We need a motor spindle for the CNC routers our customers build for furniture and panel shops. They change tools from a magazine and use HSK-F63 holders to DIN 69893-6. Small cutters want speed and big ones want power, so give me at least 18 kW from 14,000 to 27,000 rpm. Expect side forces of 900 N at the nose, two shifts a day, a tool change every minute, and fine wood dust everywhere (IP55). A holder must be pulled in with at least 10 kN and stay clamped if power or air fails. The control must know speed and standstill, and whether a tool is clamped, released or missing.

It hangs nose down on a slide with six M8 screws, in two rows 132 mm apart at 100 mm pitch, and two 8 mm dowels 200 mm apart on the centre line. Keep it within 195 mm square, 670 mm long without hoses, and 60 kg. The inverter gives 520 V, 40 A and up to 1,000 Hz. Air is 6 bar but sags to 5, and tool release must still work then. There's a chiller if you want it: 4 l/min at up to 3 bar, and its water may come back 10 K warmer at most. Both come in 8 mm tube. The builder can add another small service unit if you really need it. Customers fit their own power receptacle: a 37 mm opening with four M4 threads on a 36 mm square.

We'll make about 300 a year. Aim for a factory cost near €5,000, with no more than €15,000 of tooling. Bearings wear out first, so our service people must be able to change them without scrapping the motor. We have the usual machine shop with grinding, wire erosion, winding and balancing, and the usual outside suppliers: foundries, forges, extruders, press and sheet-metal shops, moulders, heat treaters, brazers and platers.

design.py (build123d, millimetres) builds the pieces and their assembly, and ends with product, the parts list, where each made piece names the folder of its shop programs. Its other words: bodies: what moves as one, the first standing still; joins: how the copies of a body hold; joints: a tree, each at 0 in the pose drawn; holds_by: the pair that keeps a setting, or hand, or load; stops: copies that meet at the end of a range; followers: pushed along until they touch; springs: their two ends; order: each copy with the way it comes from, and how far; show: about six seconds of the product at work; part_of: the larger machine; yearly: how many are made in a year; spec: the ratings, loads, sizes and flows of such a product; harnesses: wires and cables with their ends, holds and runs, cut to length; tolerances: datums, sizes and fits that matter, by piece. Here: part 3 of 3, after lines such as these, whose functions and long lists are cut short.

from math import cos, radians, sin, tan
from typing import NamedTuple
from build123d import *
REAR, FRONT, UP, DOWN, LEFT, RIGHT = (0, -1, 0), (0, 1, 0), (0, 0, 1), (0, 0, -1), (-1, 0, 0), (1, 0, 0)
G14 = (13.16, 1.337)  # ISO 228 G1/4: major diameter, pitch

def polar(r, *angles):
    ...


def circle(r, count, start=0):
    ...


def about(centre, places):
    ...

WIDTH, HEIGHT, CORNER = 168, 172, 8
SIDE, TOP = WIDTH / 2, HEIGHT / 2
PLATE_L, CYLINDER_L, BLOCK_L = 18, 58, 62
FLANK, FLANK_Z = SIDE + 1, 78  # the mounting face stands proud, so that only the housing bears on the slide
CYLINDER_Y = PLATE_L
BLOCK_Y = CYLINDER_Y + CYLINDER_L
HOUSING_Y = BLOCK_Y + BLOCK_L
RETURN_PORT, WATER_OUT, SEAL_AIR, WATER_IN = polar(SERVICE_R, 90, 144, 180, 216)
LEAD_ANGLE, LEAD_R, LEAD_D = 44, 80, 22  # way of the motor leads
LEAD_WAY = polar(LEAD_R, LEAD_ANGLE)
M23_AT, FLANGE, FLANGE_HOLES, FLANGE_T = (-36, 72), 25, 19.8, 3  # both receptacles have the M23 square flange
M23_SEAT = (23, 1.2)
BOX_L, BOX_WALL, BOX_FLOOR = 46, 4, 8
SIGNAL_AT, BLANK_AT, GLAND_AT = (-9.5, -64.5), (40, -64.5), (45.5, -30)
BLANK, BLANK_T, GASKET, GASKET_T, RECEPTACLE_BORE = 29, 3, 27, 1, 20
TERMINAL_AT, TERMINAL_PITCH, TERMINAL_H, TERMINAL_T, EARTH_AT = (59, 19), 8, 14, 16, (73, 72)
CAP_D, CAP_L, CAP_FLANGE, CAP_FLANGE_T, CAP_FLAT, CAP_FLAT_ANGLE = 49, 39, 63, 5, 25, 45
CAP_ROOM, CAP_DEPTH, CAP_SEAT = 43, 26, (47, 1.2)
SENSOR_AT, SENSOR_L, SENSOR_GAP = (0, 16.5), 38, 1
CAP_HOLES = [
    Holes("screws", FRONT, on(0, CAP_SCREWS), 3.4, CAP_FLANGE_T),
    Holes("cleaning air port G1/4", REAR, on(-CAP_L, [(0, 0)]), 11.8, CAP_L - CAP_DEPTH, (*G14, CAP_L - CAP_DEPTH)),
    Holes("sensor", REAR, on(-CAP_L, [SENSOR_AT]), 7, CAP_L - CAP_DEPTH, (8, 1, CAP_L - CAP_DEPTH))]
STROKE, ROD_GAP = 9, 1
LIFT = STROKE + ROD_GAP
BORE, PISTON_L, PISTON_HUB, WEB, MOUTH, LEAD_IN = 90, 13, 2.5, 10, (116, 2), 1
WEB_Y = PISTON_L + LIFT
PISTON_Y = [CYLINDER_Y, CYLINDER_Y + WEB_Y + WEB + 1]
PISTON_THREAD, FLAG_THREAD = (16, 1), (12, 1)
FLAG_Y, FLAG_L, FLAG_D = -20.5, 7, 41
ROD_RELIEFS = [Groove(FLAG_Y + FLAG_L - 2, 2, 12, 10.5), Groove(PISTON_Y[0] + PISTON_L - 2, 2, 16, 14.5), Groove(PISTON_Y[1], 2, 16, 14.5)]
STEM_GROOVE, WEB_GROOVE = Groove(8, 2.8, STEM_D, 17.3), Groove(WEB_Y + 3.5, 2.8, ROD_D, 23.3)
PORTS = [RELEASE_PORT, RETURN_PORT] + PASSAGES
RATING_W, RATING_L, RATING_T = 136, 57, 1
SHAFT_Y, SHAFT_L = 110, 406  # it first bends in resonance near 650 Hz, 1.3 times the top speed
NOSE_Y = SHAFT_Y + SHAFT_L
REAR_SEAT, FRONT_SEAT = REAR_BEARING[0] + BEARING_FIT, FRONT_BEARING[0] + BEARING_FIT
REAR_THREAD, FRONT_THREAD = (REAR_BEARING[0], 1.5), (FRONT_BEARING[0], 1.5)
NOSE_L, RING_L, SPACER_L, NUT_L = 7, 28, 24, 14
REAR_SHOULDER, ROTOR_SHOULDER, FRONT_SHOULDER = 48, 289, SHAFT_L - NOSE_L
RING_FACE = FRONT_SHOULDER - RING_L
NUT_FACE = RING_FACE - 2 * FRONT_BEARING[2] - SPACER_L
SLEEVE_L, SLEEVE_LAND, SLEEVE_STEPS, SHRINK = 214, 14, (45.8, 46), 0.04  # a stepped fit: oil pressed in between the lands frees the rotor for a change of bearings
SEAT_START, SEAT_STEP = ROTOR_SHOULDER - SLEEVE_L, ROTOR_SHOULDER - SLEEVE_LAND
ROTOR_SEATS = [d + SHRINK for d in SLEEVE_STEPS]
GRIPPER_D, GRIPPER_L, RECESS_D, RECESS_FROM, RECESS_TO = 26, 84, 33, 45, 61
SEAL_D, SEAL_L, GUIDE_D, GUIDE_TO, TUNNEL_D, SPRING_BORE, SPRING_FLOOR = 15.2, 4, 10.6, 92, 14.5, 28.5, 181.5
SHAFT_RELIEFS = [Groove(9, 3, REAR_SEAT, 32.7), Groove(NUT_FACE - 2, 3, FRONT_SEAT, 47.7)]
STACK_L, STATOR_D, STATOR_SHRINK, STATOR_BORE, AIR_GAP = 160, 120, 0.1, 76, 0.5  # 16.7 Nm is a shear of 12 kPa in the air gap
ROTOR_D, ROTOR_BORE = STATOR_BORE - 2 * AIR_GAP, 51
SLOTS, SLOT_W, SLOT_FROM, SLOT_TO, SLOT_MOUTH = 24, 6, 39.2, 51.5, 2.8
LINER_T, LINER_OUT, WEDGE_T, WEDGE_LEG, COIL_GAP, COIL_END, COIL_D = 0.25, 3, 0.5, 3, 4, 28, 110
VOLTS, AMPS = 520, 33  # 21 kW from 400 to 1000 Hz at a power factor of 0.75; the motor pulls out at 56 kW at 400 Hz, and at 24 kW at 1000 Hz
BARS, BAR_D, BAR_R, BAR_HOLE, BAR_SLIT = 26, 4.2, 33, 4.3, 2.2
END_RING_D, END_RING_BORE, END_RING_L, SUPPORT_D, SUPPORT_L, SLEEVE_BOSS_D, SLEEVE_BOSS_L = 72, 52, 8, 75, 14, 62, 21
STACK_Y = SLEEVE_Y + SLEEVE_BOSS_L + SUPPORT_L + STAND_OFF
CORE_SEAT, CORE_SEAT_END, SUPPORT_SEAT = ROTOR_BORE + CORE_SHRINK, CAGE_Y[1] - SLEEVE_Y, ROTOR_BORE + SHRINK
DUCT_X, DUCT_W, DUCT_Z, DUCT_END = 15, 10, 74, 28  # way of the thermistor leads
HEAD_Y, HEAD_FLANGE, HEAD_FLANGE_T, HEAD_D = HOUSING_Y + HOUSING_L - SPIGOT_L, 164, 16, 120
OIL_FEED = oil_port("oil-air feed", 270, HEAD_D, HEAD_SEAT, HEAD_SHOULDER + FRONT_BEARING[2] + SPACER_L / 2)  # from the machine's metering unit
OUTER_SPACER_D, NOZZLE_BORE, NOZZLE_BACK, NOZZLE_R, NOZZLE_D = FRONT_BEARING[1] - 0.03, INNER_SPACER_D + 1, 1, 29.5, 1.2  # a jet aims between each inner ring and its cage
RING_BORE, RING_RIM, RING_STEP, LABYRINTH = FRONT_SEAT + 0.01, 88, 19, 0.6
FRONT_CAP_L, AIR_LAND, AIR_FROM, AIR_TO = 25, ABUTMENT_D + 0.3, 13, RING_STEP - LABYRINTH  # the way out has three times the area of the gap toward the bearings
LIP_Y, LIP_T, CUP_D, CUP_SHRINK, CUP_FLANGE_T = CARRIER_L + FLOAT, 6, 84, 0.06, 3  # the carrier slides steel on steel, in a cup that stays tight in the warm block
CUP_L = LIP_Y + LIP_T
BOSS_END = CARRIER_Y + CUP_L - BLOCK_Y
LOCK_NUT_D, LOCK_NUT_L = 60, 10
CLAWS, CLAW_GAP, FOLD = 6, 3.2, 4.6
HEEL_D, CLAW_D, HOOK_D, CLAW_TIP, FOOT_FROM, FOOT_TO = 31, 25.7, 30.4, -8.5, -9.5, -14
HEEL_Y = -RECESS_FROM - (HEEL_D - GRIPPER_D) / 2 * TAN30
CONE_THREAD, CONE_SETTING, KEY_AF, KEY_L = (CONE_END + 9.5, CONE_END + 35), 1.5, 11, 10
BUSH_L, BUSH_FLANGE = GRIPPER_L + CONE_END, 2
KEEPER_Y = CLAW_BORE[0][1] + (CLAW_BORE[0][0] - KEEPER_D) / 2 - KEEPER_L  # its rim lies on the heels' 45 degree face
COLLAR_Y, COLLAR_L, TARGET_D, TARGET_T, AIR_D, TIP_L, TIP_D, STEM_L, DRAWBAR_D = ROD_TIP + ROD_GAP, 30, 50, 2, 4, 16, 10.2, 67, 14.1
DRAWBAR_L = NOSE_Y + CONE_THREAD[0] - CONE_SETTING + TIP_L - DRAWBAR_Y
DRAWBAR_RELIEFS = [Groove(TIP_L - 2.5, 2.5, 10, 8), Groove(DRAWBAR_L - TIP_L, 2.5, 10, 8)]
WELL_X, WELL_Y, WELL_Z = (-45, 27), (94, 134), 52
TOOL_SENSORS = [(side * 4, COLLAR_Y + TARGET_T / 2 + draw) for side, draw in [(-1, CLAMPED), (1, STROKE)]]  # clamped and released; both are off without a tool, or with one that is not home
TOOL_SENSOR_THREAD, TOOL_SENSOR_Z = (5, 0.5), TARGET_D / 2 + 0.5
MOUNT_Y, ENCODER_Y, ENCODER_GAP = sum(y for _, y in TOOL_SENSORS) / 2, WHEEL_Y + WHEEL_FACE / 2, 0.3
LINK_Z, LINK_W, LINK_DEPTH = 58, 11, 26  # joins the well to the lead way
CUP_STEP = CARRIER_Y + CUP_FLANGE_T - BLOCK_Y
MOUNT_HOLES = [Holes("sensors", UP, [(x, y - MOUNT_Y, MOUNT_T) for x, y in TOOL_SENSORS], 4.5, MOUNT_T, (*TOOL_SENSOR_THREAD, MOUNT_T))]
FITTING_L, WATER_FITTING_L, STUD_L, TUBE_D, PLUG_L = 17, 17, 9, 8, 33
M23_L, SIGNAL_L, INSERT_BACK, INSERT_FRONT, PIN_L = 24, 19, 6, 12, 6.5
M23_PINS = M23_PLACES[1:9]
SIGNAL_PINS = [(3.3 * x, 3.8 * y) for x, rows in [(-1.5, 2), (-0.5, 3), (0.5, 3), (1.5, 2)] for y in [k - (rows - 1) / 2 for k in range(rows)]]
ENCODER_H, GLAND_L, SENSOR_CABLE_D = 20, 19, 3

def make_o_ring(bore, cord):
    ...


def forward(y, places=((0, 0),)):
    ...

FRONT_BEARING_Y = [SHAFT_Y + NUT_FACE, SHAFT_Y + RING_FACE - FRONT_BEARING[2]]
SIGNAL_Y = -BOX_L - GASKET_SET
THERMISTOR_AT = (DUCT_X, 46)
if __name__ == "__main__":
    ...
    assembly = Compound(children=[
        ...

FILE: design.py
        forward(M23_SEAT[1] / 2, [M23_AT])[0] * make_o_ring(RECEPTACLE_BORE, 1.5),  # Receptacle O-ring-1
        forward(CYLINDER_Y + MOUTH[1] / 2)[0] * make_o_ring(MOUTH[0] - 5, 2.5),  # Cylinder O-ring-1
        forward(CYLINDER_Y + WEB_GROOVE.middle)[0] * make_o_ring(19.5, 2),  # Rod O-ring-1
        forward(STEM_GROOVE.middle)[0] * make_o_ring(13.5, 2),  # Stem O-ring-1
        forward(-CAP_SEAT[1] / 2)[0] * make_o_ring(CAP_SEAT[0] - 3, 1.5),  # Cap O-ring-1
        forward(NOSE_Y - GRIPPER_L - SEAL_L / 2)[0] * make_o_ring(10, 3),  # Drawbar O-ring-1
    ])


# ---- The product
def made(folder, material, finish, **more):
    return {"folder": folder, "material": material, "finish": finish, **more}


def bought(name, finish=None, **more):
    return {"bought": name, **({"finish": finish} if finish else {}), **more}


def thread(male, size, start, end):
    return {"male": male, "d": size[0], "pitch": size[1], "from": start, "to": end}


def along_y(male, size, start, end):
    return thread(male, size, (0, start, 0), (0, end, 0))


def along_z(male, size, start, end):
    return thread(male, size, (0, 0, start), (0, 0, end))


def copies(name, last, first=1):
    return [f"{name}-{k}" for k in range(first, last + 1)]


def put(names, way=None, travel=40, **more):
    return {"put": [names] if isinstance(names, str) else names, **({"from": way, "travel": travel} if way else {}), **more}


def group(name, *steps):
    return {"group": name, "steps": list(steps)}


def limits(size, *seats):
    """The band of round seats, each given as (diameter, y)."""
    return [{"at": (d / 2, y, 0), "size": size} for d, y in seats]


def point(y, place=(0, 0)):
    return (place[0], y, TOP + place[1])


ALUMINIUM, CASE_STEEL, ALLOY_STEEL, STAINLESS = "aluminium 6061-T6", "case-hardening steel 16MnCr5", "alloy steel 42CrMo4", "stainless steel 303"
BLACK, ORANGE, M10 = "black anodised aluminium", "#f26a14 plastic", (10, 1.5)
HARD_CARBON = "blackened steel"  # the look of a hard low-friction carbon coating, 0.002 to 0.003 thick, which keeps up the pull when grease runs short
FRONT_BEARINGS = "angular contact ball bearing 71910 hybrid P4, 25 degrees, light preload, open for oil-air, 50x72x12"
REAR_BEARINGS = "angular contact ball bearing 7007 hybrid P4, sealed and greased, 35x62x14"
AIR_FITTING, M23, TEN_PIN = "push-in fitting G1/4 for 8 mm tube", "M23 flange receptacle, 12 places", "flange receptacle, 10 pins"
LOCKED_THREADS = [*[(name, "Push rod-1") for name in copies("Piston", 2) + ["Sensor flag-1"]], ("Drawbar collar-1", "Drawbar-1"), ("Lock nut-1", "Shaft-1"), ("Bearing nut-1", "Shaft-1"),
                  *[(name, "Motor housing-1") for name in copies("Water screw plug", 2)], *[(name, "Cylinder block-1") for name in copies("Air screw plug", 2)],
                  ("Air screw plug-3", "Bearing head-1"), ("Nose screw plug-1", "Front cap-1"), ("Proximity sensor-1", "Cap-1")]
CLAW_WAYS = [Vector(x, 0, z) for x, z in circle(1, CLAWS)]
TIGHT_SEATS = {  # fits that speed or warmth would loosen; each bearing is picked by its marked bore to suit its seat
    "Shaft": limits((-0.007, 0), (REAR_SEAT, REAR_SHOULDER / 2), (FRONT_SEAT, RING_FACE))
             + limits("js5", (ROTOR_SEATS[0], SEAT_START + SLEEVE_LAND / 2), (ROTOR_SEATS[1], SEAT_STEP + SLEEVE_LAND / 2)),
    "Rotor sleeve": limits("JS5", (SLEEVE_STEPS[0], SLEEVE_LAND / 2), (SLEEVE_STEPS[1], SLEEVE_L - SLEEVE_LAND / 2))
                    + limits("js5", (CORE_SEAT, SLEEVE_L / 2), (SUPPORT_SEAT, SLEEVE_L - SLEEVE_LAND / 2)),
    "Rotor core": limits("JS5", (ROTOR_BORE, STACK_L / 2)),
    "Support ring": limits("JS5", (ROTOR_BORE, (END_RING_L + SUPPORT_L) / 2)),
    "Carrier cup": limits("js5", (CUP_D + CUP_SHRINK, CUP_L / 2)),
    "Bearing block": limits("JS6", (CUP_D, (CUP_STEP + BOSS_END) / 2))}

# ---- Wiring
COIL_FACE, TERMINAL_Y, TERMINAL_TOP = STACK_Y - COIL_END, -11, TERMINAL_AT[1] + TERMINAL_H / 2
PHASES = [("U", "black"), ("V", "brown"), ("W", "blue")]
ENCODER_CORES = [("5V", "brown"), ("GND", "white"), ("A+", "green"), ("A-", "yellow"), ("B+", "grey"), ("B-", "pink"), ("5V sense", "red"), ("GND sense", "blue")]
SENSOR_LOOP = [(3, -72, 20), (13, -80, 26), (26, -84, 31), (37, -86, 27), (42, -85, 10), (44, -78, -23)]
ALONG_BOX_WALL = [(41, -22, 52), (41, -22, 22), (47, -22, 5), (42, -10, -20), (42, -8, -52), (5, -8, -64)]
SENSOR_CORES = [("24V", "brown"), ("0V", "blue"), ("out", "black")]
TOOL_STATES = dict(zip(["clamped", "released"], TOOL_SENSORS))


def lead_way(y, r=LEAD_R):
    return point(y, *polar(r, LEAD_ANGLE))


def lead(copy, at, out, **more):
    return {"on": copy, "by": "lead", "at": at, "out": out, **more}


def terminal(poles, **more):
    """The wire entry that lies so many poles from the middle of the block."""
    return {"on": "Terminal block-1", "by": "ferrule", "at": point(TERMINAL_Y, (TERMINAL_AT[0] + poles * TERMINAL_PITCH, TERMINAL_TOP)), "out": UP, **more}


def soldered(copy, y, centre, pins):
    tails = [Vector(point(y + INSERT_BACK, place)) for place in about(centre, pins)]
    return {"on": copy, "by": "solder", "at": sum(tails, Vector()) / len(tails), "out": FRONT, "pins": {str(k): tail for k, tail in enumerate(tails, 1)}}


HARNESSES = [
    {"name": "Motor leads", "after": "Earth screw-1",  # threaded through each block as it goes on
     "ends": {"coil": lead("Winding-1", lead_way(COIL_FACE, 50), REAR, row=(-1, 0, 1), pitch=4), "block": terminal(-0.5, row=RIGHT, pitch=TERMINAL_PITCH)},
     "holds": {"silicone": {"by": "glue", "on": "Rear plate-1", "at": point(PLATE_L / 2, *about(*LEAD_WAY, [(0, 4 - LEAD_D / 2)])), "along": REAR}},
     "runs": [{"via": ["coil", 200, lead_way(HOUSING_Y + 4, 55), lead_way(HOUSING_Y - 10, 68), lead_way(HOUSING_Y - 30), "silicone"], "cover": "white sleeve"}, ["silicone", 31, "block"]],
     "wires": [[net, f"coil.{k}", f"block.{k}", f"6 mm2 PTFE {colour} 600 V", AMPS] for k, (net, colour) in enumerate(PHASES, 1)]},
    {"name": "Earth", "after": "Earth screw-1",
     "ends": {"block": terminal(1.5), "stud": {"on": "Earth screw-1", "by": "ring M4", "at": point(0, EARTH_AT), "out": DOWN, "row": REAR}},
     "runs": [["stud", 33, "block"]],
     "wires": [["PE", "stud.1", "block.1", "6 mm2 PTFE green-yellow"]]},
    {"name": "Encoder", "after": "Sensor screw-4",  # soldered while head and receptacle are still loose
     "ends": {"head": lead("Encoder head-1", point(ENCODER_Y, (-7, WELL_Z + 15)), LEFT), "plug": soldered("Encoder insert-1", 0, M23_AT, M23_PINS)},
     "runs": [["head", 140, point(WELL_Y[0], M23_AT), "plug"]],
     "cables": [{"kind": "8x0.08 screened cable", "d": 4.6, "from": "head", "to": "plug", "cores": [[net, str(k), str(k), colour, 0.05] for k, (net, colour) in enumerate(ENCODER_CORES, 1)]}]},
    {"name": "Tool sensors and thermistor", "after": "Earth screw-1",
     "ends": {**{state: lead(f"Tool sensor-{k}", point(y, (x, TOOL_SENSOR_Z + SENSOR_L)), UP) for k, (state, (x, y)) in enumerate(TOOL_STATES.items(), 1)},
              "ptc": lead("Thermistor-1", point(COIL_FACE - 2.5, THERMISTOR_AT), REAR), "plug": soldered("Signal insert-1", SIGNAL_Y, SIGNAL_AT, SIGNAL_PINS[2:8])},
     "holds": {"fork": {"at": point(WELL_Y[0] - 4, (34, LINK_Z)), "along": RIGHT}, "sleeve end": {"at": point(-22, SIGNAL_AT), "along": REAR}},
     "runs": [*[[state, 55, point(y, (x + 10, 72)), point(WELL_Y[0] + 4, (22, 62)), "fork"] for state, (x, y) in TOOL_STATES.items()],
              ["ptc", 140, point(HOUSING_Y + DUCT_END, (DUCT_X, 58)), point(HOUSING_Y + DUCT_END - 6, (DUCT_X, DUCT_Z + 5)), point(WELL_Y[1], (DUCT_X, DUCT_Z + 5)), point(WELL_Y[0] + 4, (22, 60)), "fork"],
              {"via": ["fork", 0, point(BLOCK_Y, (50, LINK_Z)), point(0, (50, LINK_Z)), *[point(y, (x, z)) for x, y, z in ALONG_BOX_WALL], "sleeve end"], "cover": "sleeve", "dressed": True},
              ["sleeve end", 19, "plug"]],
     "wires": [[f"PTC {k}", f"ptc.{k}", f"plug.{k}", "AWG26 PTFE white", 0.01] for k in (1, 2)]
              + [[f"tool {net}", f"{state}.{k}", f"plug.{k + 2}", f"AWG26 PTFE {colour}", 0.1] for state in TOOL_STATES for k, (net, colour) in enumerate(SENSOR_CORES[:2], 1)]
              + [[f"tool {state}", f"{state}.3", f"plug.{pin}", "AWG26 PTFE black", 0.1] for pin, state in enumerate(TOOL_STATES, 5)]},
    {"name": "Piston sensor", "after": "Cable gland-1",
     "ends": {"sensor": lead("Proximity sensor-1", point(FLAG_Y - SENSOR_GAP - SENSOR_L, SENSOR_AT), REAR), "plug": soldered("Signal insert-1", SIGNAL_Y, SIGNAL_AT, SIGNAL_PINS[8:] + SIGNAL_PINS[:1])},
     "holds": {"gland": {"by": "Cable gland-1", "at": point(-BOX_L - GLAND_L / 2, GLAND_AT), "along": FRONT}},
     "runs": [{"via": ["sensor", 0, *[point(y, (x, z)) for x, y, z in SENSOR_LOOP], "gland"], "dressed": True}, ["gland", 120, point(-20, (45, -50)), point(-18, (15, -64)), "plug"]],
     "cables": [{"kind": "3x0.14 cable", "d": SENSOR_CABLE_D, "from": "sensor", "to": "plug", "cores": [[f"piston {net}", str(k), str(k), colour, 0.1] for k, (net, colour) in enumerate(SENSOR_CORES, 1)]}]}]

product = {
    "name": "Liquid-cooled router spindle, HSK-F63, 21 kW",
    "yearly": 300,
    "part_of": "CNC router",
    "pieces": {
        "Motor housing": made("motor_housing", ALUMINIUM, BLACK),
        "Bearing block": made("bearing_block", ALUMINIUM, BLACK),
        "Cylinder block": made("cylinder_block", ALUMINIUM, BLACK),
        "Rear plate": made("rear_plate", ALUMINIUM, BLACK),
        "Terminal box": made("terminal_box", ALUMINIUM, "anodised aluminium"),
        "Cap": made("cap", ALUMINIUM, "aluminium", threads=[thread(False, h.thread, h.mouths[0], Vector(h.mouths[0]) + (0, h.depth, 0)) for h in CAP_HOLES[1:]]),
        "Blanking plate": made("blanking_plate", ALUMINIUM, "aluminium"),
        "Gasket": made("gasket", "rubber NBR", "black rubber"),
        "Box gasket": made("box_gasket", "rubber NBR", "black rubber"),
        "Cover gasket": made("cover_gasket", "foam", "black rubber"),
        "Side cover": made("side_cover", "aluminium 5052-H32", "anodised aluminium"),
        "Rating plate": made("rating_plate", "aluminium 5052-H32", "anodised aluminium"),
        "Sensor mount": made("sensor_mount", "aluminium 5052-H32", "aluminium", threads=[thread(False, TOOL_SENSOR_THREAD, mouth, (*mouth[:2], 0)) for mouth in MOUNT_HOLES[0].mouths]),
        "Push rod": made("push_rod", STAINLESS, "stainless steel", threads=[
            along_y(True, FLAG_THREAD, FLAG_Y, ROD_RELIEFS[0].y), along_y(True, PISTON_THREAD, PISTON_Y[0] + 1, ROD_RELIEFS[1].y),
            along_y(True, PISTON_THREAD, PISTON_Y[1] + 2, PISTON_Y[1] + PISTON_L)]),
        "Piston": made("piston", ALUMINIUM, "anodised aluminium", threads=[along_y(False, PISTON_THREAD, 0, PISTON_L)]),
        "Sensor flag": made("sensor_flag", "free-cutting steel 11SMnPb30", "zinc steel", threads=[along_y(False, FLAG_THREAD, 0, FLAG_L)]),
        "Cooling sleeve": made("cooling_sleeve", ALUMINIUM, "anodised aluminium"),
        "Stator core": made("stator_core", "electrical steel M270-35A", "steel"),
        "Slot liner": made("slot_liner", "aramid paper", "#e8dcc0 plastic"),
        "Slot wedge": made("slot_wedge", "aramid paper", "#e8dcc0 plastic"),
        "Winding": made("winding", "copper winding", "copper"),
        "Shaft": made("shaft", CASE_STEEL, "steel", threads=[along_y(True, REAR_THREAD, 0, SHAFT_RELIEFS[0].y), along_y(True, FRONT_THREAD, NUT_FACE - NUT_L - 1, SHAFT_RELIEFS[1].y)]),
        "Rotor sleeve": made("rotor_sleeve", ALLOY_STEEL, "steel"),
        "Rotor core": made("rotor_core", "electrical steel M270-35A", "steel"),
        "Rotor bar": made("rotor_bar", "copper ETP", "copper"),
        "End ring": made("end_ring", "copper CuCr1Zr", "copper"),
        "Support ring": made("support_ring", ALLOY_STEEL, "steel"),
        "Bearing head": made("bearing_head", ALLOY_STEEL, "blackened steel"),
        "Front cap": made("front_cap", ALLOY_STEEL, "blackened steel"),
        "Labyrinth ring": made("labyrinth_ring", ALLOY_STEEL, "blackened steel"),
        "Bearing nut": made("bearing_nut", ALLOY_STEEL, "steel", threads=[along_y(False, FRONT_THREAD, 0, NUT_L)]),
        "Lock nut": made("lock_nut", ALLOY_STEEL, "steel", threads=[along_y(False, REAR_THREAD, 0, LOCK_NUT_L)]),
        "Inner spacer": made("inner_spacer", "bearing steel 100Cr6", "steel"),
        "Outer spacer": made("outer_spacer", "bearing steel 100Cr6", "steel"),

        "Carrier cup": made("carrier_cup", ALLOY_STEEL, "steel"),
        "Bearing carrier": made("bearing_carrier", ALLOY_STEEL, "steel"),
        "Preload spring": made("preload_spring", "spring steel", "steel"),
        "Encoder wheel": made("encoder_wheel", "steel C45", "steel"),
        "Drawbar": made("drawbar", ALLOY_STEEL, "steel", threads=[along_y(True, M10, 0, DRAWBAR_RELIEFS[0].y), along_y(True, M10, DRAWBAR_L - TIP_L + 2.5, DRAWBAR_L)]),
        "Drawbar collar": made("drawbar_collar", ALLOY_STEEL, "steel", threads=[along_y(False, M10, COLLAR_L - TIP_L, COLLAR_L)]),
        "Clamping cone": made("clamping_cone", CASE_STEEL, HARD_CARBON, threads=[along_y(False, M10, *CONE_THREAD)]),
        "Claw": made("claw", "tool steel S7", HARD_CARBON),
        "Stop bush": made("stop_bush", ALLOY_STEEL, "steel"),
        "Claw keeper": made("claw_keeper", ALLOY_STEEL, "steel"),
        "Keeper spring": made("keeper_spring", "spring steel", "steel"),
        "Disc spring stack": bought("stack of 112 disc springs DIN 2093 A 28, 28x14.2x1.5, in pairs with 4 hardened guide washers, 2900 N fitted", "blackened steel", material="spring steel", grams=665),
        "Lock screw": bought("hollow lock screw M10x8", "blackened steel", material="steel", threads=[along_z(True, M10, 0, -8)]),
        "Front bearing inner ring": bought(FRONT_BEARINGS, "steel", material="steel"),
        "Front bearing outer ring": bought(FRONT_BEARINGS, "steel", material="steel"),
        "Rear bearing inner ring": bought(REAR_BEARINGS, "steel", material="steel"),
        "Rear bearing outer ring": bought(REAR_BEARINGS, "steel", material="steel"),
        "Air fitting": bought(AIR_FITTING, "nickel", material="brass", threads=[along_z(True, G14, 0, -STUD_L)]),
        "Release ring": bought(AIR_FITTING, "#ee5a28 plastic", material="acetal"),
        "Water fitting": bought("water fitting G1/4 with knurled nut, for 8 mm tube", "nickel", material="brass", threads=[along_z(True, G14, 0, -STUD_L)]),
        "Blanking plug": bought("blanking plug for 8 mm fittings", ORANGE, material="PA6"),
        "Encoder receptacle": bought(M23, "chrome", material="zinc"),
        "Encoder insert": bought(M23, "white plastic", material="PBT-GF30 V0"),
        "Encoder contact": bought("contact pin 1 mm, gold plated", "gold", material="brass"),
        "Signal receptacle": bought(TEN_PIN, "nickel", material="brass"),
        "Signal insert": bought(TEN_PIN, "black plastic", material="PBT-GF30 V0"),
        "Signal contact": bought("contact pin 1 mm, gold plated", "gold", material="brass"),
        "Cable gland": bought("cable gland M12x1.5 for 2 to 5 mm cable", "light grey plastic", material="PA6", threads=[along_z(True, (12, 1.5), 0, -8)]),
        "Proximity sensor": bought("inductive proximity sensor M8x1, 24 V PNP", "stainless steel", material="stainless steel", grams=12, threads=[along_z(True, (8, 1), 0, SENSOR_L - 3)]),
        "Sensor nut": bought("thin nut ISO 8675 M8x1", "nickel", material="brass", threads=[along_z(False, (8, 1), 0, 4)]),
        "Tool sensor": bought("inductive proximity sensor M5x0.5, range 1.5 mm, 24 V PNP", "stainless steel", material="stainless steel", grams=5,
                              threads=[along_z(True, TOOL_SENSOR_THREAD, 0, SENSOR_L - 3)]),
        "Tool sensor nut": bought("ISO4035 M5x0.5"),
        "Encoder head": bought("magnetic gear encoder head, module 0.5, 5 V", "black plastic", material="PBT-GF30", grams=25),
        "Thermistor": bought("PTC thermistor 130 C", "white plastic", material="silicone"),
        "Terminal block": bought("terminal block, 4 poles, 6 mm2, 800 V 41 A", "black plastic", material="PA6 V0", grams=25),
        "Earth washer": bought("ISO7089 M4"),
        "Earth screw": bought("ISO4762 M4x8"),
        "Tie screw": bought("ISO4762 M5x80", "zinc steel"),
        "Block screw": bought("ISO4762 M6x70"),
        "Head screw": bought("ISO4762 M6x25"),
        "Front cap screw": bought("ISO4762 M5x25"),
        "Box screw": bought("ISO4762 M3x50", "zinc steel"),
        "Cap screw": bought("ISO4762 M3x10", "blackened steel"),
        "Terminal screw": bought("ISO4762 M3x10"),
        "Sensor screw": bought("ISO4762 M4x10"),
        "Flange screw": bought("slotted cheese head screw ISO 1207 M2.5x8", "zinc steel", material="steel", threads=[along_z(True, (2.5, 0.45), 0, -8)]),
        "Blanking plate screw": bought("slotted countersunk screw M2.5x10", "zinc steel", material="steel", threads=[along_z(True, (2.5, 0.45), -1.5, -10)]),
        "Cover screw": bought("ISO10642 M3x10", "blackened steel"),
        "Air screw plug": bought("ISO4026 M5x4", "stainless steel"),
        "Nose screw plug": bought("ISO4026 M4x4", "stainless steel"),
        "Water screw plug": bought("ISO4026 M8x8", "stainless steel"),
        "Locating screw": bought("ISO4762 M5x20", "zinc steel"),
        "Dowel": bought("ISO2338 5x12"),
        "Diamond pin": bought("diamond locating pin 5x12, hardened and ground", "steel", material="steel"),
        "Key pin": bought("ISO2338 4x14"),
        "Passage O-ring": bought("ORING 7x1.5", material="rubber FKM"),
        "Sleeve O-ring": bought("ORING 131x3", material="rubber FKM"),
        "Piston O-ring": bought("ORING 85x3", material="rubber NBR"),
        "Carrier O-ring": bought("ORING 75x1.5", material="rubber FKM"),
        "Receptacle O-ring": bought("ORING 20x1.5", material="rubber NBR"),
        "Cylinder O-ring": bought("ORING 111x2.5", material="rubber NBR"),
        "Rod O-ring": bought("ORING 19.5x2", material="rubber NBR"),
        "Stem O-ring": bought("ORING 13.5x2", material="rubber NBR"),
        "Cap O-ring": bought("ORING 44x1.5", material="rubber NBR"),
        "Drawbar O-ring": bought("ORING 10x3", material="rubber NBR")},
    "bodies": {
        "frame": ["Motor housing-1"],
        "shaft": ["Shaft-1", "Rotor sleeve-1", "Rotor core-1", *copies("Rotor bar", BARS), *copies("End ring", 2), *copies("Support ring", 2), "Labyrinth ring-1", "Bearing nut-1", "Inner spacer-1",
                  *copies("Front bearing inner ring", 2), *copies("Rear bearing inner ring", 2), "Encoder wheel-1", "Lock nut-1", "Stop bush-1",
                  "Keeper spring-1", "Drawbar O-ring-1", "Disc spring stack-1"],
        "drawbar": ["Drawbar-1", "Drawbar collar-1", "Clamping cone-1", "Lock screw-1"],
        "keeper": ["Claw keeper-1"],
        "pistons": ["Push rod-1", *copies("Piston", 2), *copies("Piston O-ring", 2), "Sensor flag-1"],
        **{name.lower(): [name] for name in copies("Claw", CLAWS)}},
    "joins": [
        ["Stator core-1", "Cooling sleeve-1", "press"],  # shrunk in
        *[[name, "Stator core-1", "glue"] for name in copies("Slot liner", SLOTS)],  # varnish
        *[[name, "Winding-1", "glue"] for name in copies("Slot liner", SLOTS) + copies("Slot wedge", SLOTS) + ["Thermistor-1"]],
        *[[bar, ring, "braze"] for bar in copies("Rotor bar", BARS) for ring in copies("End ring", 2)],
        *[[name, "Rotor sleeve-1", "press"] for name in ["Rotor core-1", *copies("Support ring", 2)]],
        *[[*pair, "press"] for pair in zip(copies("Support ring", 2), copies("End ring", 2))],
        *[[name, "Shaft-1", "press"] for name in ["Rotor sleeve-1", *copies("Front bearing inner ring", 2), *copies("Rear bearing inner ring", 2)]],
        *[[name, "Bearing carrier-1", "press"] for name in copies("Rear bearing outer ring", 2)],
        ["Carrier cup-1", "Bearing block-1", "press"],  # shrunk in
        ["Key pin-1", "Carrier cup-1", "press"],
        *[[*pair, "press"] for pair in zip(copies("Diamond pin", 3), ["Motor housing-1", "Bearing block-1", "Cylinder block-1"])],
        ["Rating plate-1", "Cylinder block-1", "glue"],
        *[[*pair, "glue"] for pair in LOCKED_THREADS],  # anaerobic compound, which locks and seals
        *[[plug, fitting, "press"] for plug, fitting in zip(copies("Blanking plug", 6), copies("Air fitting", 4) + copies("Water fitting", 2))],  # gripped by collet or nut
        *[[name, "Encoder insert-1", "press"] for name in copies("Encoder contact", len(M23_PINS)) + ["Encoder receptacle-1"]],
        *[[name, "Signal insert-1", "press"] for name in copies("Signal contact", len(SIGNAL_PINS)) + ["Signal receptacle-1"]]],
    "joints": [
        {"name": "spin", "type": "hinge", "on": "frame", "moves": "shaft", "at": point(FRONT_BEARING_Y[0]), "axis": FRONT},
        {"name": "release", "type": "slide", "on": "frame", "moves": "pistons", "at": point(CYLINDER_Y + WEB_Y), "axis": FRONT, "range": [0, LIFT], "holds_by": "load"},  # air, both ways
        {"name": "draw", "type": "slide", "on": "shaft", "moves": "drawbar", "at": point(COLLAR_Y + COLLAR_L), "axis": FRONT, "range": [0, STROKE]},
        {"name": "keep", "type": "slide", "on": "shaft", "moves": "keeper", "at": point(NOSE_Y + KEEPER_Y), "axis": FRONT, "range": [0, 0.6]},
        # A claw has no pin: it rocks on its heel between the shaft's shoulder and the cone's neck
        *[{"name": f"fold {k}", "type": "hinge", "on": "shaft", "moves": f"claw-{k}", "at": Vector(point(NOSE_Y + HEEL_Y)) + way * HEEL_D / 2,
           "axis": way.cross(Vector(FRONT)), "range": [0, FOLD]} for k, way in enumerate(CLAW_WAYS, 1)]],
    "stops": [
        {"joint": "release", "at": 0, "between": ["Piston-1", "Rear plate-1"]},
        {"joint": "release", "at": LIFT, "between": ["Piston-1", "Cylinder block-1"]},
        {"joint": "draw", "at": 0, "between": ["Clamping cone-1", "Stop bush-1"]}],
    "followers": [
        {"joint": "draw", "between": ["Drawbar collar-1", "Push rod-1"], "toward": -1},
        *[{"joint": f"fold {k}", "between": [f"Claw-{k}", "Clamping cone-1"], "toward": 1} for k in range(1, CLAWS + 1)],
        {"joint": "keep", "between": ["Claw keeper-1", "Claw-1"], "toward": 1}],
    "springs": [{"copy": "Disc spring stack-1", "from": ["drawbar", point(COLLAR_Y + COLLAR_L)], "to": ["shaft", point(NOSE_Y - SPRING_FLOOR)]},
                {"copy": "Keeper spring-1", "from": ["keeper", point(NOSE_Y + KEEPER_Y)], "to": ["shaft", point(NOSE_Y - GRIPPER_L + BUSH_FLANGE)]}],
    "order": [
        group("stator", put("Stator core-1"), put(copies("Slot liner", SLOTS), FRONT, 175), put(copies("Slot wedge", SLOTS), FRONT, 175),  # the wedges are drawn in with the coils
              put("Winding-1", in_place="wound"), put("Thermistor-1", REAR)),
        group("jacket", put("Cooling sleeve-1"), put("@stator", FRONT, 240), put(copies("Sleeve O-ring", 2), REAR), put(copies("Sleeve O-ring", 4, 3), FRONT)),
        group("cage", put("Rotor core-1"), put(copies("Rotor bar", BARS), FRONT, 190), put("End ring-1", FRONT), put("End ring-2", REAR),
              put("Support ring-1", FRONT), put("Support ring-2", REAR)),  # shrunk over the cold end rings
        group("rotor", put("Rotor sleeve-1"), put("@cage", FRONT, 205)),  # the cage goes on hot, with both support rings
        group("front cap", put("Front cap-1"), put("Nose screw plug-1", LEFT)),
        group("head", put("Bearing head-1"), put("Air screw plug-3", LEFT), put("Passage O-ring-12", FRONT)),
        group("shaft module", put("Shaft-1"), put("Labyrinth ring-1", REAR, 410), put("@front cap", REAR, 410), put(["Front bearing inner ring-2", "Front bearing outer ring-2"], REAR, 385),
              put(["Inner spacer-1", "Outer spacer-1"], REAR, 375), put(["Front bearing inner ring-1", "Front bearing outer ring-1"], REAR, 345), put("Bearing nut-1", REAR, 335),
              put("@head", REAR, 385), put(copies("Front cap screw", 6), FRONT), put("@rotor", REAR, 300)),  # the module is then balanced in two planes, by drilling the support rings
        group("encoder plug", put("Encoder receptacle-1"), put("Encoder insert-1", FRONT), put(copies("Encoder contact", len(M23_PINS)), REAR)),
        group("signal plug", put("Signal receptacle-1"), put("Signal insert-1", FRONT), put(copies("Signal contact", len(SIGNAL_PINS)), REAR)),
        put("Motor housing-1"), put("Diamond pin-1", REAR), put(copies("Water screw plug", 2), LEFT), put("@jacket", FRONT, 255), put("Locating screw-1", DOWN),
        put("Passage O-ring-11", FRONT), put("@shaft module", FRONT, 325), put(copies("Head screw", 8), FRONT, 90),
        put(copies("Passage O-ring", 3), REAR),
        group("rear block", put("Bearing block-1"), put("Carrier cup-1", REAR, 115), put("Key pin-1", FRONT), put(["Dowel-1", "Diamond pin-2"], REAR)),
        put("@rear block", REAR, 90), put(copies("Block screw", 4), REAR, 90),
        group("cartridge", put("Bearing carrier-1"), put(["Rear bearing inner ring-1", "Rear bearing outer ring-1"], REAR), put(["Rear bearing inner ring-2", "Rear bearing outer ring-2"], REAR),
              put("Carrier O-ring-1", REAR), put("Carrier O-ring-2", FRONT), put(copies("Preload spring", 6), FRONT)),
        put("@cartridge", REAR, 110), put("Encoder wheel-1", REAR, 70), put("Lock nut-1", REAR, 60),  # the cartridge is pressed on by its inner rings
        put("Drawbar O-ring-1", FRONT, 100), put("Stop bush-1", FRONT, 100), put("Keeper spring-1", FRONT, 100), put("Claw keeper-1", FRONT, 80),
        *[put(f"Claw-{k}", path=[way * -3, (0, 70, 0)], aside={"Claw keeper-1": (0, -7, 0)}) for k, way in enumerate(CLAW_WAYS, 1)],
        group("drawbar", put("Drawbar-1"), put("Drawbar collar-1", REAR), put("Disc spring stack-1", FRONT, 370)),
        put("@drawbar", REAR, 420), put("Clamping cone-1", FRONT, 70), put("Lock screw-1", FRONT, 50),  # while a press holds the disc springs down
        put("Sensor mount-1", UP), put(copies("Sensor screw", 2), UP, 50), *[step for k in (1, 2) for step in (put(f"Tool sensor-{k}", UP, 70), put(f"Tool sensor nut-{k}", UP))],
        group("rear piston", put("Piston-1"), put("Piston O-ring-1", REAR)),
        group("front piston", put("Piston-2"), put("Piston O-ring-2", FRONT)),
        group("cylinder", put("Cylinder block-1"), put(copies("Air screw plug", 2), UP), put(["Dowel-2", "Diamond pin-3"], REAR), put("Rod O-ring-1", REAR),
              put("Push rod-1", REAR, 90), put("@rear piston", REAR, 60), put("@front piston", FRONT, 60)),
        put(copies("Passage O-ring", 6, 4), REAR), put("@cylinder", REAR), put(copies("Passage O-ring", 10, 7) + ["Cylinder O-ring-1"], REAR, 50),
        group("end plate", put("Rear plate-1"), put("Stem O-ring-1", REAR)),
        put("@end plate", REAR, 50), put(copies("Tie screw", 8), REAR, 100), put("Sensor flag-1", REAR),
        group("cap", put("Cap-1"), put("Cap O-ring-1", FRONT)),
        put("@cap", REAR), put(copies("Cap screw", 7), REAR, 50), put("Proximity sensor-1", REAR), put("Sensor nut-1", REAR),
        put("Receptacle O-ring-1", REAR), put("@encoder plug", REAR), put(copies("Flange screw", 4), REAR), put("Encoder head-1", UP, 70), put(copies("Sensor screw", 4, 3), UP, 50),
        put("Terminal block-1", REAR), put(copies("Terminal screw", 2), REAR), put("Earth washer-1", REAR), put("Earth screw-1", REAR),
        put("Box gasket-1", REAR, 70), put("Terminal box-1", REAR, 70), put(copies("Box screw", 8), REAR, 70), put("Cable gland-1", REAR),
        put(copies("Gasket", 2), REAR), put("@signal plug", REAR), put(copies("Flange screw", 8, 5), REAR), put("Blanking plate-1", REAR), put(copies("Blanking plate screw", 4), REAR),
        put(copies("Air fitting", 4) + copies("Water fitting", 2), REAR), put(copies("Release ring", 4), REAR), put(copies("Blanking plug", 6), REAR),
        put("Cover gasket-1", UP), put("Side cover-1", UP), put(copies("Cover screw", 6), UP), put("Rating plate-1", UP)],
    "harnesses": HARNESSES,
    "tolerances": {name: {"features": seats} for name, seats in TIGHT_SEATS.items()},
    "spec": {
        "size": [SIDE + FLANK, None, HEIGHT + RATING_T], "grams": 50000, "volts": VOLTS, "watts": 21000, "rpm": 30000,  # constant power from 12,000 rpm on
        "ip": 55,  # only with the power receptacle fitted, and liquid sealant on the flat joints between the blocks
        "mates": [["Shaft-1", "HSK-F63 spindle", point(NOSE_Y), FRONT], ["Cap-1", "G1/4 port", point(-CAP_L), REAR],
                  *[["Rear plate-1", "G1/4 port", point(0, place), REAR] for place in PORTS], *[[name, "push-in 8"] for name in copies("Air fitting", 4)]],
        "work": [{"drive": "release", "by": "fluid", "out": "draw", "travel": STROKE, "newtons": 4700, "rated": 7000}],
        "loads": [{"on": "Shaft-1", "newtons": 1000, "way": RIGHT, "at": point(NOSE_Y)}, {"joint": "spin", "newton_metres": 16.7},
                  {"in": "Cylinder block-1", "bar": 6}, {"in": "Cooling sleeve-1", "bar": 3}],
        "flows": [{"of": "water", "bar": 3, "in": point(PLATE_L - 2, WATER_IN), "out": point(PLATE_L - 2, WATER_OUT), "bore": 4},
                  {"of": "air", "bar": 1, "in": point(PLATE_L - 2, SEAL_AIR), "out": point(SHAFT_Y + RING_FACE + FRONT_CAP_L - 1, (0, RING_RIM / 2 + LABYRINTH / 4))},
                  {"of": "air", "bar": 2, "in": point(HEAD_Y + OIL_FEED.mouths[0][1], (0, 2 - HEAD_D / 2)), "out": point(FRONT_BEARING_Y[1] - NOZZLE_BACK - 1, (0, NOZZLE_R)), "bore": 1},  # carries the oil
                  {"of": "air", "bar": 6, "in": point(-CAP_DEPTH + 1), "out": point(NOSE_Y - 5), "bore": 3}]},
    "show": [{"move": {"spin": 1440}, "seconds": 3, "steady": True}, {"move": {"release": LIFT}, "seconds": 1.5}, {"move": {"release": 0}, "seconds": 1.5}],
}
